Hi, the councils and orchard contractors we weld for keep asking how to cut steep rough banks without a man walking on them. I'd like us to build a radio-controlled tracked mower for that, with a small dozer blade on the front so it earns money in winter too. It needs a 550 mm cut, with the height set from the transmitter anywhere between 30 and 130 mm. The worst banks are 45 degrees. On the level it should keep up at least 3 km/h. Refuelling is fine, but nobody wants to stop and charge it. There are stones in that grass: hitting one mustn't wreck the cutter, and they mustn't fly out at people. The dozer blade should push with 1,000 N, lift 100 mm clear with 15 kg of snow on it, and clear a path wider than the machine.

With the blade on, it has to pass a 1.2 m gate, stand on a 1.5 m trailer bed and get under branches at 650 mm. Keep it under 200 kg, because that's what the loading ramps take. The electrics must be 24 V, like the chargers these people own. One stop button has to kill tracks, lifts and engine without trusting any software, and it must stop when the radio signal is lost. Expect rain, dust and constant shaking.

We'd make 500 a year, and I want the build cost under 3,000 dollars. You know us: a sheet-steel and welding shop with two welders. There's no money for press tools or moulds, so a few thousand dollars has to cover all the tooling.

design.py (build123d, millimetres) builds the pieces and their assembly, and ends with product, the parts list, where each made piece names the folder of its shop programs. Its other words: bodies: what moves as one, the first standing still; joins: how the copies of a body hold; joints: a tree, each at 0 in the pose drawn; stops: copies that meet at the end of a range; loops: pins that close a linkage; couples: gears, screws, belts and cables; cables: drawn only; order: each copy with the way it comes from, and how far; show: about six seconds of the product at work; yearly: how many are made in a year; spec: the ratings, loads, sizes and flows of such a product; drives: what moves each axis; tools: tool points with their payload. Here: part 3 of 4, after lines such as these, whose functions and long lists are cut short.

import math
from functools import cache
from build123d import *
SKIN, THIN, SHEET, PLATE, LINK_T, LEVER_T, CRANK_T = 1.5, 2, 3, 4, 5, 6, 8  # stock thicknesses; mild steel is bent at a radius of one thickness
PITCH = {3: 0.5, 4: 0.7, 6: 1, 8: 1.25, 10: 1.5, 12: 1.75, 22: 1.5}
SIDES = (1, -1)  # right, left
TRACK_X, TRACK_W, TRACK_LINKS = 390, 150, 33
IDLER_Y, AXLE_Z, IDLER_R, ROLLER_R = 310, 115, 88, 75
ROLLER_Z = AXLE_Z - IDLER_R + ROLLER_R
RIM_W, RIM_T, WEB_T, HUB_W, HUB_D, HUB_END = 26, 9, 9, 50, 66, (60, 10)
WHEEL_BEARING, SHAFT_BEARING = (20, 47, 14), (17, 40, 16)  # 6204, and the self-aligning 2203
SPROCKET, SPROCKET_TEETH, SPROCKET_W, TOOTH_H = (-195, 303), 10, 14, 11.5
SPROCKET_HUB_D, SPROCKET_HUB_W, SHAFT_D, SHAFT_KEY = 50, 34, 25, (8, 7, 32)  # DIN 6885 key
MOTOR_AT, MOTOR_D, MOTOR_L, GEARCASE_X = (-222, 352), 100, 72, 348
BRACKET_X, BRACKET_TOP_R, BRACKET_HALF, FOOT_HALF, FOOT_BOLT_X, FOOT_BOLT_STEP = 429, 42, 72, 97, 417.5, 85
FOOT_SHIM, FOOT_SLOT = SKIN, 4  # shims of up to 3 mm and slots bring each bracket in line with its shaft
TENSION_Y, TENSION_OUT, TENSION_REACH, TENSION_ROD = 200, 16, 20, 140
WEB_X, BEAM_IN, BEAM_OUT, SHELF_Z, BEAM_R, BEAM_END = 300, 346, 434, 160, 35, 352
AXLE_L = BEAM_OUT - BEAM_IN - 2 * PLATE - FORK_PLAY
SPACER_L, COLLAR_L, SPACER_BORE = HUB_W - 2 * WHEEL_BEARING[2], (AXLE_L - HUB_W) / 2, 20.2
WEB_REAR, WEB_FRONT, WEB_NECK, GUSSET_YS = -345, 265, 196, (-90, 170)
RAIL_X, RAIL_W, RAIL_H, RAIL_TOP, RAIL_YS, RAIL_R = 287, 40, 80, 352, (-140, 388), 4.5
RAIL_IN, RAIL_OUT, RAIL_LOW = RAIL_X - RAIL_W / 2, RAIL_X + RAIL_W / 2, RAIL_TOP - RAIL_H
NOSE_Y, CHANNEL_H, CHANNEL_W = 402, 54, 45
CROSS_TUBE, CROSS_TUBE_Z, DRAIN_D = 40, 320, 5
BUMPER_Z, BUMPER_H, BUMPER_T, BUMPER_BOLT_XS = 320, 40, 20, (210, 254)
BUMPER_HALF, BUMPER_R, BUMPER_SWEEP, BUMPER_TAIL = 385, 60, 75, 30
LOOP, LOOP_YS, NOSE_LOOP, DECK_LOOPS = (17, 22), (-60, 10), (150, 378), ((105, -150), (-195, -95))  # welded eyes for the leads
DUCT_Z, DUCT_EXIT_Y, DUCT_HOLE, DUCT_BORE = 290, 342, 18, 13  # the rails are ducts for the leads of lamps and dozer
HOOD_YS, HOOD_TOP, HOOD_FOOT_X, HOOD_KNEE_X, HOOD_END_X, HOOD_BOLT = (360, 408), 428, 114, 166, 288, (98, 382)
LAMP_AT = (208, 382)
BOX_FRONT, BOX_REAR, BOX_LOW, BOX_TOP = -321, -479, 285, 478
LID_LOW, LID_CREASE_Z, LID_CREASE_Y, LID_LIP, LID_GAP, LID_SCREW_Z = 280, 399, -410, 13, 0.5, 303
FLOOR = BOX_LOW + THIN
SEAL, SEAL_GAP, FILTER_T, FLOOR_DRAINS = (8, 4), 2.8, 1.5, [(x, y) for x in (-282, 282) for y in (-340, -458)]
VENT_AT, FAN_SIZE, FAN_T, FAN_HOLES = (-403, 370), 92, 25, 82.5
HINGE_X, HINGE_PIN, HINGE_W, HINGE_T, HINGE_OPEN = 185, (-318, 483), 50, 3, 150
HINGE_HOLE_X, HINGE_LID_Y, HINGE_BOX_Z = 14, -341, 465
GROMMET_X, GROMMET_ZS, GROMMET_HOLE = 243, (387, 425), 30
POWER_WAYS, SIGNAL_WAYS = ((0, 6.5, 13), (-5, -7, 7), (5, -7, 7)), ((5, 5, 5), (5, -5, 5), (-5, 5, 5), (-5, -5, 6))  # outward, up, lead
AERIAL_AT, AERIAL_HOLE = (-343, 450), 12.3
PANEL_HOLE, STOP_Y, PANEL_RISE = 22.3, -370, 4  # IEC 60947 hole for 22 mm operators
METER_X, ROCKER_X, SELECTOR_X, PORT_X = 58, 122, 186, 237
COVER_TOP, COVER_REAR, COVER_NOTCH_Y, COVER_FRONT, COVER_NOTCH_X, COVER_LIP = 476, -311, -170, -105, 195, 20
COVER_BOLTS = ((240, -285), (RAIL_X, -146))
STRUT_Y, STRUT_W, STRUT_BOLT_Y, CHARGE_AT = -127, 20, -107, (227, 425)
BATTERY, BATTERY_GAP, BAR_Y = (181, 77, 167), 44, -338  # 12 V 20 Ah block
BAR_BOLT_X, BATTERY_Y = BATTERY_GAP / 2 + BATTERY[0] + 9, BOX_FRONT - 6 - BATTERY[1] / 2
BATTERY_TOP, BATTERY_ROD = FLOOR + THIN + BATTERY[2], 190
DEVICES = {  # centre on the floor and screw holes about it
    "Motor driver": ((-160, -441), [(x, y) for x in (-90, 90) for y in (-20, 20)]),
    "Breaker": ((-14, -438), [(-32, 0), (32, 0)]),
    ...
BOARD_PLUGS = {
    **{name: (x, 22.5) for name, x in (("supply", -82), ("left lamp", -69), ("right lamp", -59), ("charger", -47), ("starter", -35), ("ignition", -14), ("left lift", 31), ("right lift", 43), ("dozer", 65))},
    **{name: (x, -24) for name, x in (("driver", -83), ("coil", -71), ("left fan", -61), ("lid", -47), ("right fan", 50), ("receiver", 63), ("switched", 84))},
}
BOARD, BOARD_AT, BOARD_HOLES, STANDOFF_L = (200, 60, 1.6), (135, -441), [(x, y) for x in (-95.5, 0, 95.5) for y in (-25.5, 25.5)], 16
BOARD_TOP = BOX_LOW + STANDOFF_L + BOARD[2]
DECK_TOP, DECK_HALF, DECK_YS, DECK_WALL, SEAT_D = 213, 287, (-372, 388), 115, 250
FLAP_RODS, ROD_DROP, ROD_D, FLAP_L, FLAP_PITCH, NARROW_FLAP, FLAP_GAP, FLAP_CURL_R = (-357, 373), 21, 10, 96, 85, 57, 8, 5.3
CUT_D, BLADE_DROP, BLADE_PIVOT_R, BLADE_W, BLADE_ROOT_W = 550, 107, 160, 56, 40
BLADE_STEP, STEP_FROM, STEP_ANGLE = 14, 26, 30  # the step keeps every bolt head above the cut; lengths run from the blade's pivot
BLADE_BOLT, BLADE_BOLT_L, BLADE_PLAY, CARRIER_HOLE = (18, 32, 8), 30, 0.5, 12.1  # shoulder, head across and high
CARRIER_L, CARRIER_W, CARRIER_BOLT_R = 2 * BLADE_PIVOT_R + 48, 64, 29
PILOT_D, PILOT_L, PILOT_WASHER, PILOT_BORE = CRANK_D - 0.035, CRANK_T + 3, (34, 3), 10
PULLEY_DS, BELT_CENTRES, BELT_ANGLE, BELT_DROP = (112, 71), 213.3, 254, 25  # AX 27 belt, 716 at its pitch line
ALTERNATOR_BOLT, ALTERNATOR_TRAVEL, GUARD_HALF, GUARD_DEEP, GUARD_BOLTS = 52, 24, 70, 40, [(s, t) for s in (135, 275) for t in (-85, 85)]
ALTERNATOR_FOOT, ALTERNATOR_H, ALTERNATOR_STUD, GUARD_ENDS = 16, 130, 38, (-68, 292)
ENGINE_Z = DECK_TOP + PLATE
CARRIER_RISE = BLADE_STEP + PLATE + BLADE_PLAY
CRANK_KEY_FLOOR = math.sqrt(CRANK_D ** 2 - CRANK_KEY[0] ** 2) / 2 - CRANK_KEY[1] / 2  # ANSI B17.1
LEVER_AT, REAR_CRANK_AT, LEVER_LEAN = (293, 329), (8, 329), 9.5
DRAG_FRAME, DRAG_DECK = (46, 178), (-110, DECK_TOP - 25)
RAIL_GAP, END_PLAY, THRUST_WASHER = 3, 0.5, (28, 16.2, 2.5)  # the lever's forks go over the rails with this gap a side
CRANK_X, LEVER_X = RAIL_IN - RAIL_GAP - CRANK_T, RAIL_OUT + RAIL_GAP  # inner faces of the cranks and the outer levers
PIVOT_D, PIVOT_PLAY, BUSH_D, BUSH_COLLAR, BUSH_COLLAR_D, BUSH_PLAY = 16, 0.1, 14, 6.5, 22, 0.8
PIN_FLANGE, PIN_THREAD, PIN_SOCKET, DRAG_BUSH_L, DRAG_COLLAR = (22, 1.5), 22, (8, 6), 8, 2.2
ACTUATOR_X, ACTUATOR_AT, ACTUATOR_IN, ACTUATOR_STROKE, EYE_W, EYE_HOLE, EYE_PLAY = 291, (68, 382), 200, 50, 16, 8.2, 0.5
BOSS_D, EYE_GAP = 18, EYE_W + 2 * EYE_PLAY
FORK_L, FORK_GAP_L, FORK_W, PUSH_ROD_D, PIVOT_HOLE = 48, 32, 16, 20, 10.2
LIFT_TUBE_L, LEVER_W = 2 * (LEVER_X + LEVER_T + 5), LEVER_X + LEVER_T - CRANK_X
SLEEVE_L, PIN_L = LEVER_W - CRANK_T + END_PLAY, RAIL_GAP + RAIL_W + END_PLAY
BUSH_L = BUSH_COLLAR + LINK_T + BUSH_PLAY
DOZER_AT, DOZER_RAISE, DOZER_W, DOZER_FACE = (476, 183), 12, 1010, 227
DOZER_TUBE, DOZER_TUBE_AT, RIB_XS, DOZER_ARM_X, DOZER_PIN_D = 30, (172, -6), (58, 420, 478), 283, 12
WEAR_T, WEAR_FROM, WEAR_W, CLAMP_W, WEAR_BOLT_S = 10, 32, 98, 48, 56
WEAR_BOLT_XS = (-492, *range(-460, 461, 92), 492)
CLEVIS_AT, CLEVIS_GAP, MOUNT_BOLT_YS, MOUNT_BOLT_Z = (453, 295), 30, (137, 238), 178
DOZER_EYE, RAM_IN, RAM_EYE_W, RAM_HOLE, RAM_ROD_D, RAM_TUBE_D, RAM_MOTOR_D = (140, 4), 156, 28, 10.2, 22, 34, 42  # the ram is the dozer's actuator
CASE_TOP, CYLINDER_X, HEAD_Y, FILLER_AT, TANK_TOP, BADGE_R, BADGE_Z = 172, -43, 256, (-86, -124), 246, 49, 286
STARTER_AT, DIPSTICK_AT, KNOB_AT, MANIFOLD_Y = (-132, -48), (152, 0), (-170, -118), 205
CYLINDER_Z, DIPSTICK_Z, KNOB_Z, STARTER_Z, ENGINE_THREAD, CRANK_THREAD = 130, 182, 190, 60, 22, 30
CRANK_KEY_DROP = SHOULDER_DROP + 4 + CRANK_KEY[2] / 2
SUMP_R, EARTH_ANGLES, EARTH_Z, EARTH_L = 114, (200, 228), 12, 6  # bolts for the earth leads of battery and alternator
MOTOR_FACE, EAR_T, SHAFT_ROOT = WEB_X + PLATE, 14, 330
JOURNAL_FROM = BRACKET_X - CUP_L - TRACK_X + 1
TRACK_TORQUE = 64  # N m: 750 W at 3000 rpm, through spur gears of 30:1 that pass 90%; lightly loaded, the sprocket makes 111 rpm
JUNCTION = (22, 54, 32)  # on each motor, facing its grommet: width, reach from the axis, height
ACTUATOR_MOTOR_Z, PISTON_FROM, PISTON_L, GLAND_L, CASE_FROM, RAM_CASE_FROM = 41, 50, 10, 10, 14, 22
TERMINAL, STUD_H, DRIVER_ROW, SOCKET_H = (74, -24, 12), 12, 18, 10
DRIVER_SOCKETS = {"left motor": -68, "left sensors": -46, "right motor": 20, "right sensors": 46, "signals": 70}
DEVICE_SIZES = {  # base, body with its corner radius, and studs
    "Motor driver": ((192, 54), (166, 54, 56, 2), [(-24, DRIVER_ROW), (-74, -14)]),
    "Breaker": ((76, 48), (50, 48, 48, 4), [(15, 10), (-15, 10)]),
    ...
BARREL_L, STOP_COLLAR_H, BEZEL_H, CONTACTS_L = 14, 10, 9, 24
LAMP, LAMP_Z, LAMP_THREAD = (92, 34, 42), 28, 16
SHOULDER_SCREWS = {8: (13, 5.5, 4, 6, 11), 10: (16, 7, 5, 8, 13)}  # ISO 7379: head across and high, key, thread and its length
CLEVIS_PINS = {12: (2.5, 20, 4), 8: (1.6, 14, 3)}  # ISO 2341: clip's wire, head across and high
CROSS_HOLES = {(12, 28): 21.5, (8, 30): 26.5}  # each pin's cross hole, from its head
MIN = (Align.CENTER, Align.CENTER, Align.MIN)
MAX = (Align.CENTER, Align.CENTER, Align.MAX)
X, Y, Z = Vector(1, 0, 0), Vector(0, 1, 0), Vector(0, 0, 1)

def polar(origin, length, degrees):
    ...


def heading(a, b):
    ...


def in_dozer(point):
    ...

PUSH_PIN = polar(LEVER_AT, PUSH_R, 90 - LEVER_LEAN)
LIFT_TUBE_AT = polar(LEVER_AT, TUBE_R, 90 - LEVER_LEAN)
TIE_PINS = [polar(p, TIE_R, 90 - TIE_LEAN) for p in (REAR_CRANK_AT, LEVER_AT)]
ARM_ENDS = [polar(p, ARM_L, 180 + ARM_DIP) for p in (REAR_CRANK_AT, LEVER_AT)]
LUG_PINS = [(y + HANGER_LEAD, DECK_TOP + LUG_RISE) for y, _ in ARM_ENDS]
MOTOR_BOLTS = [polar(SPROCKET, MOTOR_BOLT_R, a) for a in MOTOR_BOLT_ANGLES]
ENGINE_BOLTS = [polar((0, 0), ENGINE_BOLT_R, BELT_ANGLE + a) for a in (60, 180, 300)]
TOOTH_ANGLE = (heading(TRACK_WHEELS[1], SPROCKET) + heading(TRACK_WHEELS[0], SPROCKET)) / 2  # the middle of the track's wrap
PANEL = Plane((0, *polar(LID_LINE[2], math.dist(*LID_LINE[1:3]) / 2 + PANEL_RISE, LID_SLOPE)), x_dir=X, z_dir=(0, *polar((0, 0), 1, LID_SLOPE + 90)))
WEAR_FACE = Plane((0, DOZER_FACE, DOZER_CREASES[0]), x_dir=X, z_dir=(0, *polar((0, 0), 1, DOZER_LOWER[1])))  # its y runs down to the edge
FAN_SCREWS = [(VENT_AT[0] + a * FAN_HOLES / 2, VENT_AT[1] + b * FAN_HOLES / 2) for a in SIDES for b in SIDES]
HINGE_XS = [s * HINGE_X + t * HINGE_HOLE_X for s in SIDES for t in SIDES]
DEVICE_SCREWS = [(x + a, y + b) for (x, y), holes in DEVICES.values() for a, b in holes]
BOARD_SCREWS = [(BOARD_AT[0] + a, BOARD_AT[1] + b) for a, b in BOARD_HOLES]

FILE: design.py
def make_circlip():
    with BuildPart() as ring:
        with BuildSketch():
            with Locations((0, 0.6)):
                Circle(14.35)
            with Locations((-4.1, -13.5), (4.1, -13.5)):
                Circle(2.6)
                Circle(1, mode=Mode.SUBTRACT)
            Circle(11.95, mode=Mode.SUBTRACT)
            Rectangle(3.2, 20, align=(Align.CENTER, Align.MAX), mode=Mode.SUBTRACT)
        extrude(amount=1.2)
    return ring.part


def clevis_pin(d, length):
    (wire, head, height), hole_at = CLEVIS_PINS[d], CROSS_HOLES[d, length]
    with BuildPart() as pin:
        Cylinder(d / 2, length, align=MAX)
        Cylinder(head / 2, height, align=MIN)
        chamfer(pin.faces().sort_by(Axis.Z)[0].edges() + pin.faces().sort_by(Axis.Z)[-1].edges(), 1)
        with Locations(Plane.YZ), Locations((0, -hole_at)):
            Hole(wire / 2 + 0.2, d)
    return pin.part


def r_clip(d):
    wire = CLEVIS_PINS[d][0]
    grip, loop, bend, y, tip = (d + wire) / 2 + 0.05, 2.4 * wire, 2 * wire, 3.2 * wire, 1.4 * d
    x = math.sqrt((grip + bend) ** 2 - y ** 2)
    back, f, g = -x - math.sqrt((bend + loop) ** 2 - (y - loop) ** 2), loop / (loop + bend), grip / (grip + bend)
    with BuildPart() as clip:
        with BuildLine() as path:
            Line((tip, 0), (back, 0))
            a = TangentArc((back, 0), (back + f * (-x - back), loop + f * (y - loop)), tangent=(-1, 0))
            b = TangentArc(a @ 1, (-g * x, g * y), tangent=a % 1)
            c = TangentArc(b @ 1, (g * x, g * y), tangent=b % 1)
            TangentArc(c @ 1, (x + 0.77 * bend, y - 0.64 * bend), tangent=c % 1)
        with BuildSketch(Plane((tip, 0, 0), z_dir=-X)):
            Circle(wire / 2)
        sweep(path=path.line)
    return clip.part


# ---------------------------------------------------------------- placing: each function lists its copies and gives its steps of assembly
PLACES, BODIES, JOINS, JOINTS, LOOPS, COUPLES, DRIVES, STOPS = {}, {"frame": []}, [], [], [], [], [], []
HANDS = {1: "right", -1: "left"}
ENDS = {1: "front", -1: "rear"}
FLIP = Rot(180, 0, 0)


def xyz(vector):
    return [round(c, 4) + 0 for c in Vector(vector)]


def at(point, z=Z, x=None):
    """Place with the piece's z axis, and where it matters its x axis, along these directions."""
    return Plane(point, x_dir=x, z_dir=z).location


def laid(x, start, end):
    """Place for a link whose y axis runs from one pin to another."""
    return Pos(x, *start) * Rot(heading(start, end), 0, 0)


def put(body, piece, *places):
    """Lists copies of a piece on a body and gives their names."""
    first = len(PLACES.setdefault(piece, []))
    PLACES[piece] += places
    names = [f"{piece}-{k + 1}" for k in range(first, first + len(places))]
    BODIES.setdefault(body, []).extend(names)
    return names


def copies(piece, shape):
    return [place * shape for place in PLACES[piece]]


def place_of(copy):
    piece, number = copy.rsplit("-", 1)
    return PLACES[piece][int(number) - 1]


def join(kind, these, those):
    JOINS.extend([a, b, kind] for a in these for b in those)


def step(names, way=None, travel=0, then=()):
    """Copies that come from this way; then: the further moves from there to the open."""
    if then:
        return [{"put": names, "path": [xyz(Vector(way) * travel), *map(xyz, then)]}]
    return [{"put": names, **({"from": xyz(way), "travel": travel} if way else {})}]


def endwise(names, travel, then=()):
    """Steps for copies that go in along their own axes."""
    ways = {}
    for copy in names:
        ways.setdefault(tuple(xyz(Plane(place_of(copy)).z_dir)), []).append(copy)
    return [s for way, alike in ways.items() for s in step(alike, way, travel, then)]


def group(name, steps, way, travel):
    return [{"group": name, "steps": steps}, *step(["@" + name], way, travel)]


def screw(body, kind, d, length, *places, nut_at=None, then=(), nut_then=()):
    """Screws with their heads at these places, and lock nuts if the stack's thickness is given."""
    steps = endwise(put(body, f"{kind} M{d}x{length}", *places), length + 0.2, then)
    if nut_at:
        steps += endwise(put(body, f"Lock nut M{d}", *[p * Pos(0, 0, -nut_at) * FLIP for p in places]), length - nut_at + 2, nut_then)
    return steps


def pinned(body, d, length, head, washer=()):
    pin, clip = put(body, f"Clevis pin {d}x{length}", head), put(body, f"R clip {d}", head * Pos(0, 0, -CROSS_HOLES[d, length]))
    join("snap", clip, pin)
    return [*endwise(pin, length), *washer, *step(clip, -Plane(head).x_dir, 30)]


def shouldered(body, shoulder, length, *places):
    """Pins whose lock nuts tighten on their own shoulders, so that the eye between the cheeks stays free."""
    d, tail = SHOULDER_SCREWS[shoulder][-2:]
    steps = endwise(put(body, f"Shoulder screw {shoulder}x{length}", *places), length + tail + 0.2)
    return steps + endwise(put(body, f"Lock nut M{d}", *[p * Pos(0, 0, -length) * FLIP for p in places]), tail + 2)


def clinch(body, sheet, d, *places):
    nuts = put(body, f"Clinch nut M{d}", *places)
    join("press", nuts, sheet)  # clinched: the sheet flows into a groove under the knurled head
    return endwise(nuts, 8)


def hinge(name, on, moves, point, axis=X, **more):
    JOINTS.append({"name": name, "type": "hinge", "on": on, "moves": moves, "at": xyz(point), "axis": xyz(axis), **more})


def loop(a, b, point):
    LOOPS.append({"between": [a, b], "at": xyz(point), "axis": xyz(X)})


def bearing(size, inner_body, outer_body, place):
    return put(inner_body, f"Inner ring {size}", place) + put(outer_body, f"Outer ring {size}", place)


BATTERY_XS = [s * (BATTERY_GAP + BATTERY[0]) / 2 for s in SIDES]
BEAM_FACES = ((BEAM_OUT, 1), (BEAM_IN, -1))  # each with its way out
LUG_XS = [s * (EYE_GAP + PLATE) / 2 for s in SIDES]
RAM_LUG_XS = [s * (CLEVIS_GAP + LINK_T) / 2 for s in SIDES]
LUGS_W, CLEVIS_W, CRANK_MID = EYE_GAP + 2 * PLATE, CLEVIS_GAP + 2 * LINK_T, CRANK_X + CRANK_T / 2
RAILS = {1: "Rail", -1: "Left rail"}


def lined(body, loops):
    """A grommet in each of these welded loops."""
    steps = []
    for copy in loops:
        liner = put(body, "Loop grommet", place_of(copy))
        join("snap", liner, [copy])
        steps += step(liner, Plane(place_of(copy)).y_dir, 8)
    return steps


def under_cover(s, k):
    return at((s * COVER_BOLTS[k][0], COVER_BOLTS[k][1], COVER_TOP - THIN - PLATE), -Z)


def frame():
    box = put("frame", "Box", Pos())
    steps, loops, ducts = step(box), [], []
    steps += clinch("frame", box, 4, *[at((x, y, BOX_LOW), -Z) for x, y in DEVICE_SCREWS], *[at((x, BOX_FRONT - THIN, HINGE_BOX_Z), -Y) for x in HINGE_XS])
    steps += clinch("frame", box, 6, at((0, BOX_REAR + SKIN + THIN, LID_SCREW_Z), Y), *[at((s * BAR_BOLT_X, BAR_Y, BOX_LOW), -Z) for s in SIDES])
    posts = put("frame", "Standoff", *[Pos(x, y, BOX_LOW) for x, y in BOARD_SCREWS])
    brackets = put("frame", "Cover bracket", *[Pos(s * COVER_BOLTS[0][0], 0, 0) for s in SIDES])
    tube = put("frame", "Cross tube", Pos(0, BOX_FRONT + CROSS_TUBE / 2, CROSS_TUBE_Z))
    channel = put("frame", "Front channel", Pos())
    join("press", posts, box)  # clinched likewise
    trays = put("frame", "Battery tray", *[Pos(x, BATTERY_Y, FLOOR) for x in BATTERY_XS])
    join("weld", brackets + tube + trays, box)
    steps += step(trays, Z, 40, [-20 * Y, 200 * Z]) + step(posts, -Z, 15) + step(brackets + tube, Y, 30)
    steps += clinch("frame", brackets[:1], 6, under_cover(1, 0)) + clinch("frame", brackets[1:], 6, under_cover(-1, 0))
    for s in SIDES:
        plate = put("frame", f"Side plate {HANDS[s]}", Pos())
        wall = put("frame", "Beam wall", Pos(s * (BEAM_IN + PLATE / 2), 0, 0))
        gussets = put("frame", "Gusset", *[at((s * MOTOR_FACE, y, SHELF_Z), Z, s * X) for y in GUSSET_YS])
        outer, inner = (put("frame", "Tension lug", *[at((s * x, e * TENSION_Y, AXLE_Z), Z, s * out * X) for e in ENDS]) for x, out in BEAM_FACES)
        middle = Pos(s * RAIL_X, 0, RAIL_TOP - RAIL_H / 2)
        rail = put("frame", RAILS[s], middle)
        doubler = put("frame", "Web doubler", Pos(s * (WEB_X - PLATE / 2), WEB_NECK, RAIL_LOW))
        caps = put("frame", "Duct cap", middle * Pos(0, RAIL_YS[0] - SHEET / 2, 0)) + put("frame", "Rail cap", middle * Pos(0, RAIL_YS[1] + THIN / 2, 0))
        lugs = put("frame", "Actuator lug", *[Pos(s * ACTUATOR_X + x, *ACTUATOR_AT) for x in LUG_XS])
        above = put("frame", "Cable loop", *[Pos(s * RAIL_X, y, RAIL_TOP) for y in LOOP_YS])
        join("weld", wall + gussets + doubler + outer + rail + tube + box, plate)
        join("weld", inner, wall)
        join("weld", caps + lugs + channel + doubler + gussets + above, rail)
        steps += group(f"{HANDS[s]} side", step(plate) + step(wall, -Z, 90) + step(gussets, Z, 190) + step(outer, s * X, 20) + step(inner, -s * X, 20)
                       + step(rail, Z, 80) + step(caps + lugs + above, Z, 90) + step(doubler, -s * X, 60), s * X, 50)
        loops += above
        for host, mouth in zip((caps[0], rail[0]), (at((s * RAIL_X, RAIL_YS[0] - SHEET, DUCT_Z), -Y), at((s * RAIL_IN, DUCT_EXIT_Y, DUCT_Z), -s * X))):
            ducts += put("frame", "Duct grommet", mouth)
            join("snap", ducts[-1:], [host])
    eye = put("frame", "Cable loop", at((*NOSE_LOOP, RAIL_TOP - CHANNEL_H), -Z, Y))
    join("weld", eye, channel)
    return steps + step(channel, Y, 60) + step(eye, -Z, 20) + lined("frame", loops + eye) + endwise(ducts, 8)

def wheel_set(s, name, piece, y, z):
    """A wheel on its bearings and axle, and the steps that build it."""
    middle, width = at((s * TRACK_X, y, z), s * X), WHEEL_BEARING[2]
    body = put(name, piece, middle)
    outer, inner = (bearing(6204, "frame", name, middle * Pos(0, 0, h)) for h in (SPACER_L / 2, -SPACER_L / 2 - width))
    join("press", outer[1:] + inner[1:], body)
    spacer = put("frame", "Bearing spacer", middle * Pos(0, 0, -SPACER_L / 2))
    axle = put("frame", "Axle", middle * Pos(0, 0, -AXLE_L / 2))
    collars = put("frame", "Axle collar", *[middle * turn * Pos(0, 0, HUB_W / 2) for turn in (Pos(), FLIP)])
    hinge(name, "frame", name, middle.position, -X)
    COUPLES.append({"follows": name, "drive": f"{HANDS[s]} track", "between": [body[0], f"Sprocket-{SIDES.index(s) + 1}"], "belt": f"Track-{SIDES.index(s) + 1}"})
    steps = step(body) + step(outer, s * X, 20) + step(spacer, -s * X, 45) + step(inner, -s * X, 20) + step(axle, s * X, 90) + endwise(collars, 20)
    return group(name, steps, -Z, 150)


def tensioner(s, e, x, out):
    # With its bolts slack an idler slides 37 in and 11 out in its slots; it is drawn clamped, with no joint for this
    foot = at((s * x, e * IDLER_Y, AXLE_Z), s * out * e * Z, s * out * X)
    stud = at((s * (x + out * TENSION_OUT), e * (IDLER_Y - TENSION_REACH), AXLE_Z), e * Y, Z)
    lug = IDLER_Y - TENSION_REACH - TENSION_Y
    plate, rod = put("frame", "Tensioner", foot), put("frame", "Tension rod", stud)
    jam, push, lock = ([n] for n in put("frame", "Nut M10", stud * Pos(0, 0, -PLATE) * FLIP, stud * Pos(0, 0, PLATE / 2 - lug), stud * Pos(0, 0, -PLATE / 2 - lug) * FLIP))
    steps = step(plate) + step(rod, -e * Y, 10) + step(jam, -e * Y, TENSION_ROD) + step(push, -e * Y, 65)
    return group(plate[0] + " set", steps, e * Y, 60) + step(lock, -e * Y, 52)


def running_gear(s):
    hand, body = HANDS[s], f"{HANDS[s]} sprocket"
    shaft = at((s * TRACK_X, *SPROCKET), s * X, (0, *polar((0, 0), 1, TOOTH_ANGLE)))
    motor = put("frame", f"Gearcase {hand}", Pos())
    motor += put("frame", f"Motor can {hand}", at((s * MOTOR_FACE, *MOTOR_AT), s * X, Z)) + put("frame", f"Motor cap {hand}", at((s * (MOTOR_FACE - MOTOR_L), *MOTOR_AT), s * X))
    motor += put(body, f"Output shaft {hand}", shaft)
    hinge(f"{hand} track", "frame", body, shaft.position, -X)
    DRIVES.append({"joint": f"{hand} track", "by": [motor[0], motor[-1]], "rated": TRACK_TORQUE, "peak": 105, "speed": 667, "brake": True})
    steps = step(motor, s * X, 230) + screw("frame", "Flange bolt", 8, 16, *[at((s * WEB_X, *p), -s * X) for p in MOTOR_BOLTS])
    steps += step(put(body, "Sprocket key", shaft * Pos(SHAFT_D / 2 - 4, 0, 0)), Plane(shaft).x_dir, 10)
    steps += step(put(body, "Sprocket", shaft), s * X, 70)
    clip = put(body, "Circlip", shaft * Pos(0, 0, SPROCKET_HUB_W / 2))
    join("snap", clip, motor[-1:])
    steps += step(clip, s * X, 25)

    stand = at((s * FOOT_BOLT_X, SPROCKET[0], SHELF_Z), Z, s * X)
    shim, foot = put("frame", "Bracket shim", stand), put("frame", "Bracket foot", stand * Pos(0, 0, FOOT_SHIM))
    plate = put("frame", "Bracket plate", Pos(s * (BRACKET_X + LEVER_T / 2), *SPROCKET))
    cup = put("frame", "Bearing cup", at((s * BRACKET_X, *SPROCKET), -s * X))
    rings = bearing(2203, body, "frame", shaft * Pos(0, 0, JOURNAL_FROM))
    join("weld", foot + cup, plate)
    join("press", rings[:1], motor[-1:])
    steps += step(rings, s * X, 20) + group(f"{hand} bracket", step(foot) + step(plate, Z, 20) + step(cup, -s * X, 20), s * X, 50)
    steps += step(shim, s * X, 40)
    steps += screw("frame", "Black bolt", 8, 20, *[stand * Pos(0, k * FOOT_BOLT_STEP, FOOT_SHIM + PLATE) for k in (-1, 0, 1)], nut_at=FOOT_SHIM + 2 * PLATE)

    steps += wheel_set(s, f"{hand} roller", "Roller", 0, ROLLER_Z)
    steps += screw("frame", "Axle bolt", 12, 25, *[at((s * x, 0, ROLLER_Z), s * out * X) for x, out in BEAM_FACES])
    for e, end in ENDS.items():
        steps += wheel_set(s, f"{hand} {end} idler", "Idler", e * IDLER_Y, AXLE_Z)
        for x, out in BEAM_FACES:
            steps += tensioner(s, e, x, out)
        steps += screw("frame", "Axle bolt", 12, 25, *[at((s * (x + out * PLATE), e * IDLER_Y, AXLE_Z), s * out * X) for x, out in BEAM_FACES])
    return steps


def nose():
    steps, out_of_channel = [], [-50 * Y, 150 * Z]
    for s in SIDES:
        steps += step(put("frame", "Dozer mount", Pos(s * (WEB_X - CRANK_T / 2), 0, 0)), -s * X, 20)
        steps += screw("frame", "Black bolt", 8, 12, *[at((s * MOTOR_FACE, y, MOUNT_BOLT_Z), s * X) for y in MOUNT_BOLT_YS], then=[10 * s * X, 300 * Z])
        stand = Pos(s * LAMP_AT[0], LAMP_AT[1], RAIL_TOP)
        steps += step(put("frame", "Lamp", stand) + put("frame", "Lamp lens", stand), Z, 20)
        steps += screw("frame", "Flange bolt", 6, 16, stand * Pos(0, 0, -PLATE) * FLIP, then=out_of_channel)
    hood = put("frame", "Lamp hood", Pos())
    grilles = put("frame", "Lamp grille", *[at((0, HOOD_YS[1] + THIN / 2, 0), Z, s * X) for s in SIDES])
    bumper = put("frame", "Bumper", Pos(0, NOSE_Y + BUMPER_T / 2, BUMPER_Z))
    lugs = put("frame", "Clevis lug", *[Pos(x, *CLEVIS_AT) for x in RAM_LUG_XS])
    join("weld", grilles, hood)
    sleeves = put("frame", "Crush sleeve", *[at((s * x, NOSE_Y + SHEET, BUMPER_Z), Y) for s in SIDES for x in BUMPER_BOLT_XS])
    (x, y), (dx, dy) = polar(polar((BUMPER_HALF, -BUMPER_R), BUMPER_R, 90 - BUMPER_SWEEP), BUMPER_TAIL, -BUMPER_SWEEP), polar((0, 0), 1, -BUMPER_SWEEP)
    plugs = put("frame", "Bumper plug", *[place_of(bumper[0]) * at((s * x, y, 0), (s * dx, dy, 0), Z) for s in SIDES])
    join("weld", lugs + sleeves, bumper)
    join("press", plugs, bumper)
    steps += group("bumper", step(bumper) + step(lugs + sleeves, Y, 30) + endwise(plugs, 15), Y, 120)
    steps += screw("frame", "Bumper bolt", 10, 40, *[at((s * x, NOSE_Y + BUMPER_T, BUMPER_Z), Y, Z) for s in SIDES for x in BUMPER_BOLT_XS], nut_at=BUMPER_T + PLATE, nut_then=[-50 * Y, -300 * Z])
    steps += group("hood", step(hood) + step(grilles, Y, 10), Z, 80)
    return steps + screw("frame", "Flange bolt", 6, 16, *[Pos(s * HOOD_BOLT[0], HOOD_BOLT[1], RAIL_TOP + THIN) for s in SIDES], nut_at=THIN + PLATE, nut_then=out_of_channel)


def flap_row(e, y):
    z, left = DECK_TOP - ROD_DROP, -(NARROW_FLAP + 6 * FLAP_PITCH) / 2
    steps = step(put("deck", "Flap rod", at((0, y, z), X)))
    for k, x in enumerate([left + NARROW_FLAP / 2] + [left + NARROW_FLAP + (n + 0.5) * FLAP_PITCH for n in range(6)]):
        name = f"{ENDS[e]} flap {k + 1}"
        steps += step(put(name, "Flap" if k else "Narrow flap", at((x, y, z), Z, -e * X)), X, round(DECK_HALF - x + FLAP_PITCH))
        hinge(name, "deck", name, (x, y, z), slack=True)
    return group(f"{ENDS[e]} flaps", steps, -Z, 120) + screw("deck", "Low screw", 6, 16, *[at((s * DECK_HALF, y, z), s * X) for s in SIDES])


ENGINE_PARTS = {
    "Engine block": (0, 0, 0), "Engine shroud": (0, 0, 0), "Engine badge": (0, 0, BADGE_Z), "Filler cap": (*FILLER_AT, TANK_TOP + 8),
    "Valve cover": (CYLINDER_X, HEAD_Y, CYLINDER_Z), "Silencer": (0, 0, 0), "Air cleaner": (0, 0, 0), "Dipstick": (*DIPSTICK_AT, DIPSTICK_Z), "Throttle knob": (*KNOB_AT, KNOB_Z),
}
UNDER_DECK, BELT_Z, BLADE_Z = DECK_TOP - SHEET, DECK_TOP - BELT_DROP, DECK_TOP - BLADE_DROP
BELT_LINE = Rot(0, 0, BELT_ANGLE)


def deck():
    plate = put("deck", "Deck", Pos(0, 0, DECK_TOP))
    welded = put("deck", "Engine seat", Pos(0, 0, DECK_TOP)) + put("deck", "Deck lug", *[Pos(s * CRANK_MID, *p) for s in SIDES for p in LUG_PINS])
    welded += put("deck", "Deck cable loop", at((*DECK_LOOPS[0], DECK_TOP), Z, Y), Pos(*DECK_LOOPS[1], DECK_TOP))
    ribs = put("deck", "Deck rib", *[at((0, 0, UNDER_DECK), Z, s * X) for s in SIDES])
    join("weld", welded + ribs, plate)
    steps = step(plate) + step(ribs, -Z, 120) + step(welded, Z, 10) + clinch("deck", plate, 6, *[BELT_LINE * Pos(x, y, DECK_TOP) for x, y in GUARD_BOLTS])
    steps += lined("deck", welded[-2:])

    engine = [put("deck", part, Pos(x, y, ENGINE_Z + z))[0] for part, (x, y, z) in ENGINE_PARTS.items()] + put("cutter", "Crankshaft", Pos(0, 0, ENGINE_Z))
    hinge("cutter", "deck", "cutter", (0, 0, ENGINE_Z), -Z)
    DRIVES.append({"joint": "cutter", "by": [engine[0], engine[-1]], "rated": 13, "peak": 14, "speed": 19200, "brake": False})
    steps += step(engine, Z, 130) + screw("deck", "Flange bolt", 8, 25, *[at((x, y, UNDER_DECK), -Z) for x, y in ENGINE_BOLTS])
    seat = BELT_LINE * Pos(BELT_CENTRES, 0, DECK_TOP)
    alternator = put("deck", "Alternator", seat) + put("alternator rotor", "Alternator rotor", seat * Pos(0, 0, -BELT_DROP))
    hinge("alternator", "deck", "alternator rotor", seat.position, -Z)
    steps += step(alternator, Z, 38, [-60 * Y, 300 * Z])
    # Four nuts on top of the deck free it to slide 12 either way in its slots; it is drawn clamped, with no joint for this
    for b in SIDES:
        feet = [seat * Pos(a * ALTERNATOR_BOLT, b * ALTERNATOR_BOLT, -SHEET) * FLIP for a in SIDES]
        steps += screw("deck", "Carriage bolt", 8, 30, *feet, nut_at=SHEET + ALTERNATOR_FOOT, nut_then=[130 * b * X, 300 * Z])
    steps += step(put("cutter", "Crank key", Pos(CRANK_KEY_FLOOR, 0, ENGINE_Z - CRANK_KEY_DROP)), X, 10)
    pulley, belt = put("cutter", "Crank pulley", Pos(0, 0, BELT_Z)), put("deck", "V belt", BELT_LINE * Pos(0, 0, BELT_Z))
    COUPLES.append({"follows": "alternator", "drive": "cutter", "between": [alternator[1], pulley[0]], "belt": belt[0]})
    steps += step(pulley, -Z, 110) + [{"put": belt, "in_place": "wound"}]  # the endless belt is laid on with the alternator slid in
    steps += step(put("deck", "Belt guard", BELT_LINE * Pos(0, 0, UNDER_DECK)), -Z, 120)
    steps += screw("deck", "Flange bolt", 6, 10, *[BELT_LINE * Pos(x, y, UNDER_DECK - THIN) * FLIP for x, y in GUARD_BOLTS])

    # The blades are paired by weight, and the cutter is balanced on its pilot before it goes on.
    carrier = Pos(0, 0, BLADE_Z + CARRIER_RISE)
    bar = step(put("cutter", "Blade carrier", carrier)) + step(put("cutter", "Cutter hub", carrier * Pos(0, 0, CRANK_T)), Z, 10)
    bar += step(put("cutter", "Pilot washer", carrier * Pos(0, 0, -PILOT_WASHER[1])), -Z, 15)
    bar += screw("cutter", "Flange bolt", 8, 16, *[carrier * Pos(s * CARRIER_BOLT_R, 0, 0) * FLIP for s in SIDES])
    for k, s in enumerate(SIDES, 1):
        name, pivot = f"blade {k}", at((s * BLADE_PIVOT_R, 0, BLADE_Z), Z, s * X)
        hinge(name, "cutter", name, pivot.position, Z)
        bar += step(put(name, "Blade", pivot), -Z, 20)
        bar += screw("cutter", "Blade bolt", 12, BLADE_BOLT_L, pivot * Pos(0, 0, BLADE_STEP) * FLIP, nut_at=PLATE + BLADE_PLAY + CRANK_T)
    steps += group("cutter", bar, -Z, 90) + endwise(put("cutter", "Crank bolt", carrier * Pos(0, 0, -PILOT_WASHER[1]) * FLIP), 40)
    for e, y in zip(ENDS, FLAP_RODS[::-1]):
        steps += flap_row(e, y)

    bushes, bolts = [], []
    for s in SIDES:  # each link is screwed to two bushes, which turn in the deck's wall and in the web
        name, middle = f"{HANDS[s]} drag link", s * (DECK_HALF + WEB_X) / 2
        on_deck, on_frame = (at((middle + out * CRANK_T / 2, *p), out * X) for out, p in ((-s, DRAG_DECK), (s, DRAG_FRAME)))
        hinge(name, "frame", name, on_frame.position)
        loop(name, "deck", on_deck.position)
        steps += step(put(name, "Drag bush", on_deck), s * X, 10) + step(put(name, "Drag link", laid(middle, DRAG_DECK, DRAG_FRAME)), s * X, 10)
        steps += screw(name, "Black bolt", 8, 16, on_deck * Pos(0, 0, DRAG_BUSH_L))
        bushes += step(put(name, "Drag bush", on_frame), -s * X, 10)
        bolts += screw(name, "Black bolt", 8, 16, on_frame * Pos(0, 0, DRAG_BUSH_L))
    return bushes + group("deck", steps, -Z, 440) + bolts


def actuator(name, piece, moves, x, tail, eye, closed, newtons, speed):
    """An actuator, motor uppermost, from a pin on the frame to a pin on the body that it moves."""
    out, along, place = math.dist(tail, eye) - closed, Vector(0, *polar((0, 0), 1, heading(tail, eye))), laid(x, tail, eye)
    case, rod = put(f"{name} case", piece, place), put(f"{name} rod", f"{piece} rod", place * Pos(0, closed + out, 0))
    hinge(f"{name} tail", "frame", f"{name} case", (x, *tail))
    JOINTS.append({"name": name, "type": "slide", "on": f"{name} case", "moves": f"{name} rod", "at": xyz((x, *tail)), "axis": xyz(along),
                   "range": [round(-out, 2), round(ACTUATOR_STROKE - out, 2)]})
    loop(f"{name} rod", moves, (x, *eye))
    DRIVES.append({"joint": name, "by": case + rod, "rated": newtons, "peak": newtons, "speed": speed, "brake": True})
    return case + rod


def thrust_washer(body, s, pivot):
    """Between a crank and its rail; thinner or thicker ones take up the welded frame's width."""
    return put(body, "Thrust washer", at((s * (CRANK_X + CRANK_T), *pivot), s * X))


def rear_cranks():
    steps = []
    for s in SIDES:
        name = f"{HANDS[s]} rear crank"
        hinge(name, "frame", name, (s * CRANK_MID, *REAR_CRANK_AT), -X)
        steps += step(put(name, "Crank pin", at((s * (RAIL_OUT + END_PLAY + PIN_FLANGE[1]), *REAR_CRANK_AT), -s * X)), s * X, 50)
        steps += step(thrust_washer(name, s, REAR_CRANK_AT), -s * X, 10) + step(put(name, "Rear crank", Pos(s * CRANK_MID, *REAR_CRANK_AT)), -s * X, 10)
        steps += screw(name, "Flange bolt", 8, 25, at((s * CRANK_X, *REAR_CRANK_AT), -s * X))
    return steps


def deck_lift():
    tube = put("lift lever", "Lift tube", at((0, *LIFT_TUBE_AT), X))
    hinge("lift lever", "frame", "lift lever", (0, *LEVER_AT), -X)
    lever, later = step(tube), []
    for s in SIDES:
        hand, rear = HANDS[s], f"{HANDS[s]} rear crank"
        plates = put("lift lever", "Front crank", Pos(s * CRANK_MID, *LEVER_AT)) + put("lift lever", "Outer lever", Pos(s * (LEVER_X + LEVER_T / 2), *LEVER_AT))
        join("weld", plates, tube)
        bosses = [put("lift lever", name, at((s * (ACTUATOR_X + e * EYE_GAP / 2), *PUSH_PIN), s * e * X))[0] for name, e in (("Inner boss", -1), ("Outer boss", 1))]
        for boss, plate in zip(bosses, plates):
            join("weld", [boss], [plate])
        lever += step(plates[:1], s * X, 70) + step(plates[1:], s * X, 20) + step(bosses, Y, 50)
        pivot = at((s * (CRANK_X + CRANK_T), *LEVER_AT), s * X)
        later += step(thrust_washer("lift lever", s, LEVER_AT), -Z, 45) + endwise(put("lift lever", "Pivot sleeve", pivot), 60)
        later += screw("lift lever", "Pivot screw", 10, 75, pivot * Pos(0, 0, SLEEVE_L), nut_at=CRANK_T + SLEEVE_L)

        for end, crank, top, low in zip(("rear", "front"), (rear, "lift lever"), ARM_ENDS, LUG_PINS):
            name, seats = f"{hand} {end} hanger", [(body, at((s * CRANK_X, *p), -s * X)) for body, p in ((crank, top), ("deck", low))]
            hinge(name, crank, name, seats[0][1].position)  # the deck's weight keeps the pin in the slot's end; the float has no joint
            if "deck" in [j["moves"] for j in JOINTS]:
                loop(name, "deck", seats[1][1].position)
            else:
                hinge("deck", name, "deck", seats[1][1].position)
            later += endwise([put(body, "Link bush", seat)[0] for body, seat in seats], 10)
            later += step(put(name, "Hanger", laid(s * (CRANK_X - BUSH_COLLAR - (LINK_T + BUSH_PLAY) / 2), top, low)), -s * X, 10)
            for body, seat in seats:
                later += screw(body, "Flange bolt", 8, 20, seat * Pos(0, 0, BUSH_L))

        name = f"{hand} tie rod"
        ends = [at((s * CRANK_MID, *p), Z, e * X) for p, e in zip(TIE_PINS, SIDES)]
        hinge(name, "lift lever", name, ends[1].position)
        loop(name, rear, ends[0].position)
        rod = put(name, "Tie rod", at((ends[0].position + ends[1].position) / 2, Y))
        nuts, forks = put(name, "Nut M8", *[end * at((0, FORK_L, 0), Y, Z) for end in ends]), put(name, "Fork", *ends)
        later += group(name, step(rod) + step(nuts[:1], -Y, 25) + step(nuts[1:], Y, 25) + step(forks[:1], -Y, 20) + step(forks[1:], Y, 20), Z, 140)
        later += shouldered(name, 8, FORK_W, *[at((s * (CRANK_MID + FORK_W / 2), *p), s * X) for p in TIE_PINS])

        unit = actuator(f"{hand} lift", "Actuator", "lift lever", s * ACTUATOR_X, ACTUATOR_AT, PUSH_PIN, ACTUATOR_IN, 1500, 6)
        later += step(unit, Z, 30.6, [-30 * Y, 120 * Z]) + pinned("frame", 8, 30, at((s * (ACTUATOR_X + LUGS_W / 2), *ACTUATOR_AT), s * X, -Z))
        # The push pin is a bolt's plain shank; its lock nut is run up without clamping.
        later += screw("lift lever", "Pin bolt", 8, 75, at((s * (LEVER_X + LEVER_T), *PUSH_PIN), s * X), nut_at=LEVER_W, nut_then=[-15 * s * X, -30 * Y, 150 * Z])
    plugs = put("lift lever", "Lift tube plug", *[at((s * LIFT_TUBE_L / 2, *LIFT_TUBE_AT), s * X) for s in SIDES])
    join("press", plugs, tube)
    return group("lift lever", lever + endwise(plugs, 15), Z, 240) + later


def box_contents():
    def floor_units(*names):
        steps = step([put("frame", name, Pos(*DEVICES[name][0], FLOOR))[0] for name in names], Z, 200)
        return steps + endwise(put("frame", "Pan screw M4x8", *[place_of(name + "-1") * Pos(x, y, SHEET) for name in names for x, y in DEVICES[name][1]]), 200)

    grommets = put("frame", "Power grommet", *[at((s * GROMMET_X, BOX_FRONT, GROMMET_ZS[0]), Y, X) for s in SIDES])
    grommets += put("frame", "Charge grommet", at((0, BOX_FRONT, GROMMET_ZS[0]), Y, X))
    grommets += put("frame", "Signal grommet", *[at((s * GROMMET_X, BOX_FRONT, GROMMET_ZS[1]), Y, x) for s, x in zip(SIDES, (X, Z))])
    join("snap", grommets, ["Box-1"])
    steps = step(grommets, -Y, 10) + floor_units("Receiver")
    behind = WEB_X - THIN - FILTER_T
    for s, outlet in zip(SIDES, (behind, FAN_T - behind)):  # the left fan draws air in over the driver, and the right one blows it out
        wall = at((outlet, *VENT_AT), -X, Y)
        steps += step(put("frame", "Fan filter", at((s * behind, *VENT_AT), s * X, Y)), Z, 170)
        steps += step(put("frame", "Fan frame", wall) + put("frame", "Fan rotor", wall), Z, 170)
        steps += screw("frame", "Pan screw", 4, 35, *[at((s * WEB_X, *p), s * X) for p in FAN_SCREWS])
        steps += endwise(put("frame", "Lock nut M4", *[at((s * (behind - FAN_T), *p), -s * X) for p in FAN_SCREWS]), 10)
    steps += floor_units("Motor driver", "Breaker", "Charge fuse", "Contactor", "Starter solenoid")
    steps += endwise(put("frame", "Aerial", at((WEB_X, *AERIAL_AT), X)), 15) + endwise(put("frame", "Thin nut M12", at((WEB_X - THIN, *AERIAL_AT), -X)), 12)
    steps += step(put("frame", "Hub board", Pos(*BOARD_AT, BOX_LOW + STANDOFF_L)), Z, 200)
    steps += screw("frame", "Pan screw", 3, 6, *[Pos(x, y, BOARD_TOP) for x, y in BOARD_SCREWS])
    steps += step(put("frame", "Battery", *[Pos(x, BATTERY_Y, FLOOR + THIN) for x in BATTERY_XS]), Z, 200)
    steps += step(put("frame", "Battery rod", *[Pos(s * BAR_BOLT_X, BAR_Y, BOX_LOW - 5 + BATTERY_ROD) for s in SIDES]), Z, 200)
    steps += step(put("frame", "Battery bar", Pos(0, BAR_Y, BATTERY_TOP)), Z, 40)
    steps += endwise(put("frame", "Lock nut M6", *[Pos(s * BAR_BOLT_X, BAR_Y, BATTERY_TOP + PLATE) for s in SIDES]), 30)
    for s in SIDES:
        steps += step(put("frame", "Hinge box leaf", Pos(s * HINGE_X, *HINGE_PIN)) + put("lid", "Hinge lid leaf", Pos(s * HINGE_X, *HINGE_PIN)), Z, 40)
    return steps + screw("frame", "Countersunk screw", 4, 8, *[at((x, BOX_FRONT + HINGE_T, HINGE_BOX_Z), Y) for x in HINGE_XS])


def panel_part(body, face, parts, through=SKIN, contacts=False):
    """A part with an M22 barrel, its nut behind the sheet, and its contact block."""
    names = [put(body, part, face * Pos(0, 0, z))[0] for part, z in parts.items()]
    steps = step(names, Plane(face).z_dir, BARREL_L + 2) + endwise(put(body, "Panel nut", face * Pos(0, 0, -through) * FLIP), BARREL_L)
    if contacts:
        block = put(body, "Contact block", face * Pos(0, 0, -BARREL_L))
        join("snap", block, names[:1])
        steps += step(block, -Plane(face).z_dir, 10)
    return steps


def covers():
    lid = put("lid", "Lid", Pos())
    steps = step(lid) + clinch("lid", lid, 4, *[at((x, HINGE_LID_Y, BOX_TOP - SKIN), -Z) for x in HINGE_XS])
    seal = put("lid", "Lid seal", Pos(0, BOX_FRONT, BOX_TOP - SKIN))
    join("glue", seal, lid)
    steps += step(seal, -Z, 20)
    steps += step(put("lid", "Stop disc", Pos(0, STOP_Y, BOX_TOP)), Z, 5)
    steps += panel_part("lid", Pos(0, STOP_Y, BOX_TOP + 1), {"Stop body": 0, "Stop head": STOP_COLLAR_H}, SKIN + 1, contacts=True)
    steps += panel_part("lid", PANEL.location * Pos(SELECTOR_X, 0, 0), {"Selector bezel": 0, "Selector handle": BEZEL_H}, contacts=True)
    steps += panel_part("lid", PANEL.location * Pos(PORT_X, 0, 0), {"Service socket": 0})
    for x, case, inset in ((METER_X, "Meter", "Meter display"), (ROCKER_X, "Light switch", "Rocker")):
        unit = put("lid", case, PANEL.location * Pos(x, 0, 0)) + put("lid", inset, PANEL.location * Pos(x, 0, 1))
        join("snap", unit[:1], lid)
        steps += step(unit, PANEL.z_dir, 30)
    steps = group("lid", steps, -Y, 200) + screw("lid", "Countersunk screw", 4, 8, *[Pos(x, HINGE_LID_Y, BOX_TOP + HINGE_T) for x in HINGE_XS])
    steps += screw("lid screw", "Button screw", 6, 12, at((0, BOX_REAR, LID_SCREW_Z), -Y))
    JOINTS.append({"name": "lid screw", "type": "screw", "on": "frame", "moves": "lid screw", "at": [0, BOX_REAR, LID_SCREW_Z], "axis": xyz(-Y),
                   "pitch": PITCH[6], "range": [0, 13 * 360], "comes_out": True})
    hinge("lid", "frame", "lid", (0, *HINGE_PIN), -X, range=[0, HINGE_OPEN], after={"lid screw": 13 * 360}, holds_by="hand")  # open, it rests on its stops 29 degrees past centre
    STOPS.append({"joint": "lid", "at": HINGE_OPEN, "between": ["Hinge lid leaf-1", "Hinge box leaf-1"]})

    for s in SIDES:
        insert, strut = put("frame", "Rivet nut M6", Pos(s * RAIL_X, STRUT_BOLT_Y, RAIL_TOP)), put("frame", "Cover strut", Pos(s * RAIL_X, 0, 0))
        join("crimp", insert, [f"{RAILS[s]}-1"])
        steps += endwise(insert, 15) + group(f"{HANDS[s]} strut", step(strut) + clinch("frame", strut, 6, under_cover(s, 1)), Z, 180)
    steps += screw("frame", "Flange bolt", 6, 16, *[Pos(s * RAIL_X, STRUT_BOLT_Y, RAIL_TOP + PLATE) for s in SIDES])
    cover = step(put("frame", "Top cover", Pos())) + panel_part("frame", at((CHARGE_AT[0], COVER_FRONT, CHARGE_AT[1]), Y, -X), {"Charging socket": 0}, THIN)
    steps += group("top cover", cover, Z, 130)
    return steps + screw("frame", "Flange bolt", 6, 10, *[Pos(s * x, y, COVER_TOP) for s in SIDES for x, y in COVER_BOLTS])


def dozer():
    pivot = Pos(0, *DOZER_AT) * Rot(DOZER_RAISE, 0, 0)
    tube = put("dozer", "Dozer tube", pivot * Pos(0, *DOZER_TUBE_AT))
    steps, ribs, lugs = step(tube), [], []
    for s, lug_x in zip(SIDES, RAM_LUG_XS):
        lugs += put("dozer", "Dozer lug", pivot * Pos(lug_x, 0, 0))
        steps += step(lugs[-1:], s * X, RIB_XS[-1])
        for x in RIB_XS:
            ribs += put("dozer", "Dozer rib", pivot * Pos(s * x, 0, 0))
            steps += step(ribs[-1:], s * X, RIB_XS[-1] - x + 10)
    arms = put("dozer", "Dozer arm", *[pivot * Pos(s * (DOZER_ARM_X + CRANK_T / 2), 0, 0) for s in SIDES])
    plate = put("dozer", "Dozer plate", pivot)
    join("weld", ribs, tube + plate)
    join("weld", arms + lugs, tube)
    steps += step(arms, Plane(pivot).z_dir, 60) + step(plate, Plane(pivot).y_dir, 40)
    row = pivot * WEAR_FACE.location * Pos(0, WEAR_BOLT_S, 0)
    steps += endwise(put("dozer", "Wear strip", row), 20) + endwise(put("dozer", "Strip spacer", *[row * Pos(x, 0, 0) for x in WEAR_BOLT_XS]), 20)
    steps += endwise(put("dozer", "Clamp strip", row * Pos(0, 0, WEAR_T)), 20)
    steps += screw("dozer", "Black bolt", 6, 20, *[row * Pos(x, 0, -SHEET) * FLIP for x in WEAR_BOLT_XS])
    steps = group("dozer", steps, Y, 80)
    hinge("dozer", "frame", "dozer", (0, *DOZER_AT))
    for s in SIDES:
        washer = endwise(put("frame", "Washer M12", at((s * WEB_X, *DOZER_AT), s * X)), 15)
        steps += pinned("frame", DOZER_PIN_D, 28, at((s * (DOZER_ARM_X - 0.5), *DOZER_AT), -s * X, -Y), washer)
    eye = in_dozer(DOZER_EYE)
    # With the edge on the ground the ram acts 77 from the pivot: a push of 1000 N there pulls it with 2800 N, and the 1400 N at which the tracks slip with 3700 N.
    steps += step(actuator("dozer lift", "Dozer actuator", "dozer", 0, CLEVIS_AT, eye, RAM_IN, 4000, 5), Z, 14, [(0, 22, 45), 200 * Z])
    return steps + shouldered("frame", 10, CLEVIS_W, at((CLEVIS_W / 2, *CLEVIS_AT), X)) + shouldered("dozer", 10, CLEVIS_W, at((CLEVIS_W / 2, *eye), X))


ORDER = frame() + running_gear(1) + running_gear(-1) + nose() + rear_cranks() + deck() + deck_lift()
ORDER += [{"put": put("frame", "Track", Pos(s * TRACK_X, 0, 0)), "in_place": "wound"} for s in SIDES]
ORDER += box_contents() + covers() + dozer()


# ---------------------------------------------------------------- wiring
# 24 V, 160 A: two batteries in series > breaker > 200 A contactor > motor driver, on 25 mm2. The driver gives each motor 39 A at rated torque and 64 A for seconds,
#   on three cores of 6 mm2; a second sheath holds the motor's Hall sensors and brake.
# 28 V, 50 A: alternator > its own 60 A fuse > the battery side of the breaker, on 10 mm2; it returns by a lead to the engine's block, and by the earth lead from there to the batteries.
#   An open breaker so stops everything, the engine too, and leaves the alternator on its batteries.
# 24 V, 80 A for seconds: breaker > starter solenoid > starter.
# 24 V, 15 A: breaker > the hub board's fuse and suppressor > relays for lamps (2 x 0.75 A), solenoid coil (1.5 A) and the magneto's stop wire, and a resistor
#   that precharges the driver; the charging socket feeds in behind this fuse, on a JST NV plug; the relays' outputs have JST VH plugs.
# 24 V, 10 A: contactor > the hub board's fuses of 10 and 7.5 A > reversing relays for the lift actuators (2 x 3 A) and the dozer actuator (4 A).
# 24 V, 3 A: the board's key fuse > service socket (2 A), and selector > stop button > contactor coil, relay coils, fans, meter and converter (0.7 A).
#   Opening either switch takes the power off tracks and actuators, shuts the brakes and stops the engine.
# 5 V, 0.5 A: the hub board's converter > its controller and the receiver; the controller reads receiver and light switch and commands the driver.
# A sheath with several cores is one cable; its plugs, its ring lugs with their rubber boots, and a tie at each welded loop are left out
CABLES = []
RED, DARK, LANE_Y = "red rubber", "black rubber", -409


def lead(d, finish, *corners):
    """A cable along straight runs with bends of four diameters, or what the runs allow. A name among the corners says on which body those after it lie."""
    body, bodies, points = "frame", [], []
    for corner in corners:
        if isinstance(corner, str):
            body = corner
        else:
            bodies, points = bodies + [body], points + [Vector(corner)]
    runs = [b - a for a, b in zip(points, points[1:])]
    ways = [run.normalized() for run in runs]
    tangents = [0, *(math.tan(math.radians(a.get_angle(b)) / 2) for a, b in zip(ways, ways[1:])), 0]
    room = [0.98 * run.length / max(tangents[k] + tangents[k + 1], 0.001) for k, run in enumerate(runs)]
    through = [(bodies[0], points[0], ways[0])]
    for k in range(1, len(runs)):
        back = tangents[k] * min(4 * d, room[k - 1], room[k])
        through += [(bodies[k], points[k] - ways[k - 1] * back, ways[k - 1]), (bodies[k], points[k] + ways[k] * back, ways[k])]
    CABLES.append({"d": d, "finish": finish, "through": [[body, xyz(p), xyz(way)] for body, p, way in through + [(bodies[-1], points[-1], ways[-1])]]})


def rise(point, z):
    """From a terminal straight up to a lane at this height."""
    return [Vector(point), Vector(*tuple(point)[:2], z)]


def stud(name, k, z):
    (x, y), (_, body, studs) = DEVICES[name][0], DEVICE_SIZES[name]
    return rise((x + studs[k][0], y + studs[k][1], FLOOR + body[2] + STUD_H), z)


def lug(name, k):
    """Where a heavy lead's ring lug lies on its stud."""
    return stud(name, k, 0)[0] - 3 * Z


def driver_socket(name, z):
    x, y = DEVICES["Motor driver"][0]
    return rise((x + DRIVER_SOCKETS[name], y + DRIVER_ROW, FLOOR + DEVICE_SIZES["Motor driver"][1][2] + SOCKET_H), z)


def plug(name, z, aside=0):
    return rise((BOARD_AT[0] + BOARD_PLUGS[name][0] + aside, BOARD_AT[1] + BOARD_PLUGS[name][1], BOARD_TOP), z)


def pole(battery, sign):
    return Vector(BATTERY_XS[battery] + sign * TERMINAL[0], BATTERY_Y + TERMINAL[1], BATTERY_TOP + TERMINAL[2] - 3)

def gate(s, row, way, *ys):
    """Points on a line through one way of a grommet."""
    out, up, _ = (POWER_WAYS, SIGNAL_WAYS)[row][way]
    return [(s * (GROMMET_X + out), y, GROMMET_ZS[row] + up) for y in ys]


def out_of_box(name, lane, s, way, turn=None):
    """From a plug along the batteries' backs to a way of a signal grommet."""
    start, through = plug(name, lane), gate(s, 1, way, -352, -290)
    return [*start, (start[0].X + s * 28, LANE_Y, lane), (turn or through[0][0], LANE_Y, lane), *through]


def on_panel(x, up, depth):
    return PANEL.from_local_coords((x, up, -depth))


def wiring():
    plus, minus, eye = pole(0, 1), pole(1, -1), LOOP[1] / 2
    live, junction = lug("Breaker", 1), MOTOR_AT[0] - JUNCTION[1]
    lead(10, RED, pole(1, 1), (0, LANE_Y, plus.Z), pole(0, -1))  # bowed back, round the swing of the stop button's contacts
    lead(10, RED, plus, (146, -420, plus.Z), (146, -434, live.Z), lug("Breaker", 0))
    lead(10, RED, live, (-70, LANE_Y - 2, 354), (-234, LANE_Y - 2, 354), lug("Contactor", 0))
    lead(10, RED, lug("Contactor", 1), (-250, -425, 354), lug("Motor driver", 1))
    lead(10, DARK, minus, *stud("Motor driver", 0, minus.Z)[::-1])
    lead(7, RED, lug("Charge fuse", 1), lug("Breaker", 0))
    lead(7, RED, live, (-5, LANE_Y, 356), (218, LANE_Y, 356), lug("Starter solenoid", 0))
    lead(4, RED, *stud("Breaker", 1, 372), *plug("supply", 372, -2.5)[::-1])
    lead(4, DARK, lug("Motor driver", 0), (-170, -440, 365), (38, -443, 365), *plug("supply", 365, 2.5)[::-1])
    lead(4, RED, *stud("Motor driver", 1, 378), (-200, -458, 378), (190, -458, 378), *plug("switched", 378, 2.5)[::-1])
    lead(4, DARK, lug("Motor driver", 0), (-184, -454, 368), (190, -454, 368), *plug("switched", 368, -2.5)[::-1])

    for s, hand in HANDS.items():
        power, sensors = gate(s, 0, 0, -345, junction), gate(s, 0, 2, -352, junction)
        lead(13, DARK, *driver_socket(f"{hand} motor", power[0][2]), *[(x, -445, power[0][2]) for x in (-70, GROMMET_X) if s > 0], *power)
        lead(7, DARK, *driver_socket(f"{hand} sensors", sensors[0][2]), *[(x, -445, sensors[0][2]) for x in (-60, sensors[0][0]) if s > 0], *sensors)
    lead(3, DARK, *plug("driver", 372), (-50, -465, 372), *driver_socket("signals", 372)[::-1])
    lead(3, DARK, *plug("coil", 330), (40, -471, 330), (-253, -471, 330), (-253, -393, 330))
    lead(3, DARK, *plug("starter", 333), (116, -424, 333), (247, -424, 333), (247, -383, 329))
    lead(3, DARK, *plug("receiver", 335), *rise((255, -448, FLOOR + 16), 335)[::-1])
    lead(2, DARK, *rise((262, -430, FLOOR + 16), 400), (262, *AERIAL_AT), (WEB_X - 12, *AERIAL_AT))
    lead(5, DARK, *out_of_box("charger", 393, 1, 2, 212), (CHARGE_AT[0], -200, CHARGE_AT[1]), (CHARGE_AT[0], COVER_FRONT - BARREL_L, CHARGE_AT[1]))

    def duct(s, aside):
        """Down behind a rail and through it, up to the turn toward its inner wall."""
        x, z = s * (RAIL_X + aside), DUCT_Z - aside
        return [(x, -235, 415 - aside), (x, -165, 412), (x, -165, DUCT_Z), (x, -100, DUCT_Z), (x, 0, z), (s * RAIL_X, 250, z), (s * (RAIL_X + 3), DUCT_EXIT_Y, z)]

    gland = (ACTUATOR_AT[0] + CASE_FROM - GLAND_L, ACTUATOR_AT[1] + ACTUATOR_MOTOR_Z)
    for s, hand in HANDS.items():
        fan = plug(f"{hand} fan", 350)
        lead(3, DARK, *fan, (fan[0].X + s * 15, -471, 350), (s * 285, -471, 350), (s * 285, -471, 309), *rise((s * 285, VENT_AT[0], VENT_AT[1] - FAN_SIZE / 2), 309)[::-1])
        lead(5, DARK, *out_of_box(f"{hand} lift", 407 if s > 0 else 414, s, 0), (s * 268, -220, 430), (s * 268, -118, 405), (s * RAIL_X, -88, RAIL_TOP + eye),
             (s * RAIL_X, 38, RAIL_TOP + eye), f"{hand} lift case", (s * ACTUATOR_X, 42, gland[1]), (s * ACTUATOR_X, *gland))
        lamp = (s * LAMP_AT[0], DUCT_EXIT_Y)
        lead(5, DARK, *out_of_box(f"{hand} lamp", 400 if s > 0 else 407, s, 1, s > 0 and 228), *duct(s, -3),
             (*lamp, DUCT_Z + 3), (*lamp, RAIL_TOP + LAMP_Z), (lamp[0] + s * 4, LAMP_AT[1] - LAMP[1] / 2, RAIL_TOP + LAMP_Z))
    nose_z, ram = RAIL_TOP - CHANNEL_H - eye, lambda y: (place_of("Dozer actuator-1") * Pos(0, y, ACTUATOR_MOTOR_Z)).position
    lead(6, DARK, *plug("dozer", 385), (223, -402, 385), *gate(1, 1, 3, -352, -290), (256, -268, 410), *duct(1, 3), (232, DUCT_EXIT_Y, nose_z),
         (195, NOSE_LOOP[1], nose_z), (0, NOSE_LOOP[1], nose_z), (0, NOSE_Y + BUMPER_T + 9, nose_z), "dozer lift case", ram(-45), ram(RAM_CASE_FROM - GLAND_L))

    # The engine's leads hang in a bight, for the deck's travel.
    (ax, ay), (bx, by), low = *DECK_LOOPS, DECK_TOP + eye
    earth, bond = [Vector(*polar((0, 0), SUMP_R + EARTH_L, angle), ENGINE_Z + EARTH_Z) for angle in EARTH_ANGLES]
    charge, back = [(BELT_LINE * Pos(BELT_CENTRES, s * ALTERNATOR_STUD, DECK_TOP + ALTERNATOR_H + 7)).position for s in SIDES]
    lead(7, RED, *stud("Starter solenoid", 1, 380), *gate(1, 0, 1, -290), (130, -290, 400), (165, -235, 275),
         "deck", (165, ay, low), (ax - 35, ay, low), (-10, -128, 245), (-148, -100, 245), *rise((-148, -48, ENGINE_Z + STARTER_Z), 245)[::-1])
    lead(7, DARK, minus, (-215, minus.Y, minus.Z), (-215, -380, 378), *gate(-1, 0, 1, -345, -290), (-130, -290, 400), (-160, -245, 275), "deck", (bx, by - 65, low), (bx, by + 50, low), earth)
    lead(7, RED, *stud("Charge fuse", 0, GROMMET_ZS[0]), (0, -285, GROMMET_ZS[0]), (85, -275, 345), "deck", (60, charge.Y - 20, charge.Z), charge)
    lead(7, DARK, "deck", back, (-145, -182, back.Z), (-145, -182, low + 4), (-100, -120, low + 4), bond)
    lead(5, DARK, *out_of_box("ignition", 421, -1, 2), (-150, -270, 440), (-200, -190, 290), "deck", (-115, -125, 297), (-76, -79, 297))

    # The lid's loom passes the hinge in a loop.
    lead(6, DARK, *plug("lid", 345), (125, -452, 345), (226, -452, 345), (222, -345, 400), (226, -335, 440), "lid", (226, -375, 466), (226, -408, 464), on_panel(232, 0, 21), on_panel(SELECTOR_X + 19, 0, 21))
    lead(3, DARK, "lid", on_panel(200, 10, 17), on_panel(200, 24, 17), (200, -407, 470), (200, STOP_Y, 470), (60, STOP_Y, 470), (19, STOP_Y, 462))
    lead(3, DARK, "lid", on_panel(SELECTOR_X - 19, 0, 16), on_panel(ROCKER_X + 7, 0, 10))
    lead(3, DARK, "lid", on_panel(ROCKER_X - 7, 0, 12), on_panel(METER_X + 29, 0, 12))
    lead(3, DARK, "lid", on_panel(SELECTOR_X + 19, 0, 33), on_panel(PORT_X, 0, 33), on_panel(PORT_X, 0, BARREL_L))


wiring()


# ---------------------------------------------------------------- what each piece is
ORANGE, BLACK, YELLOW_ZINC, ZINC = "#fa5214 paint", "#1a1b1d paint", "#c9a23c metal", "zinc steel"
STEEL, TURNED = "mild steel S235", "free-cutting steel 11SMnPb30"
MADE = {
    (STEEL, ORANGE): ["Box", "Battery tray", "Cover bracket", "Cross tube", "Front channel", "Side plate right", "Side plate left", "Beam wall", "Gusset", "Tension lug", "Rail",
                      "Left rail", "Web doubler", "Duct cap", "Rail cap", "Cable loop", "Actuator lug", "Lamp hood", "Lamp grille", "Lid", "Top cover", "Dozer tube", "Dozer rib", "Dozer arm", "Dozer lug", "Dozer plate", "Clamp strip"],
    (STEEL, BLACK): ["Bracket foot", "Bracket plate", "Bearing cup", "Dozer mount", "Bumper", "Crush sleeve", "Clevis lug", "Deck", "Engine seat", "Deck lug", "Deck rib", "Deck cable loop", "Belt guard",
                     "Flap", "Narrow flap", "Drag link", "Lift tube", "Front crank", "Outer lever", "Inner boss", "Outer boss", "Rear crank", "Hanger", "Battery bar", "Cover strut"],
    (STEEL, YELLOW_ZINC): ["Tensioner"],
    (STEEL, ZINC): ["Flap rod", "Blade carrier", "Bracket shim"],
    (TURNED, ZINC): ["Axle", "Bearing spacer", "Axle collar", "Tie rod", "Pilot washer"],
    ("steel C45", "blackened steel"): ["Cutter hub"],
    ("alloy steel 42CrMo4", "blackened steel"): ["Blade"],
    ("cast steel", BLACK): ["Idler", "Roller", "Sprocket"],
    ("phosphor bronze", "phosphor bronze"): ["Link bush", "Drag bush", "Pivot sleeve", "Crank pin"],
    ("rubber NR", "black rubber"): ["Wear strip"],
    ("FR4", "green plastic"): ["Hub board"],
}
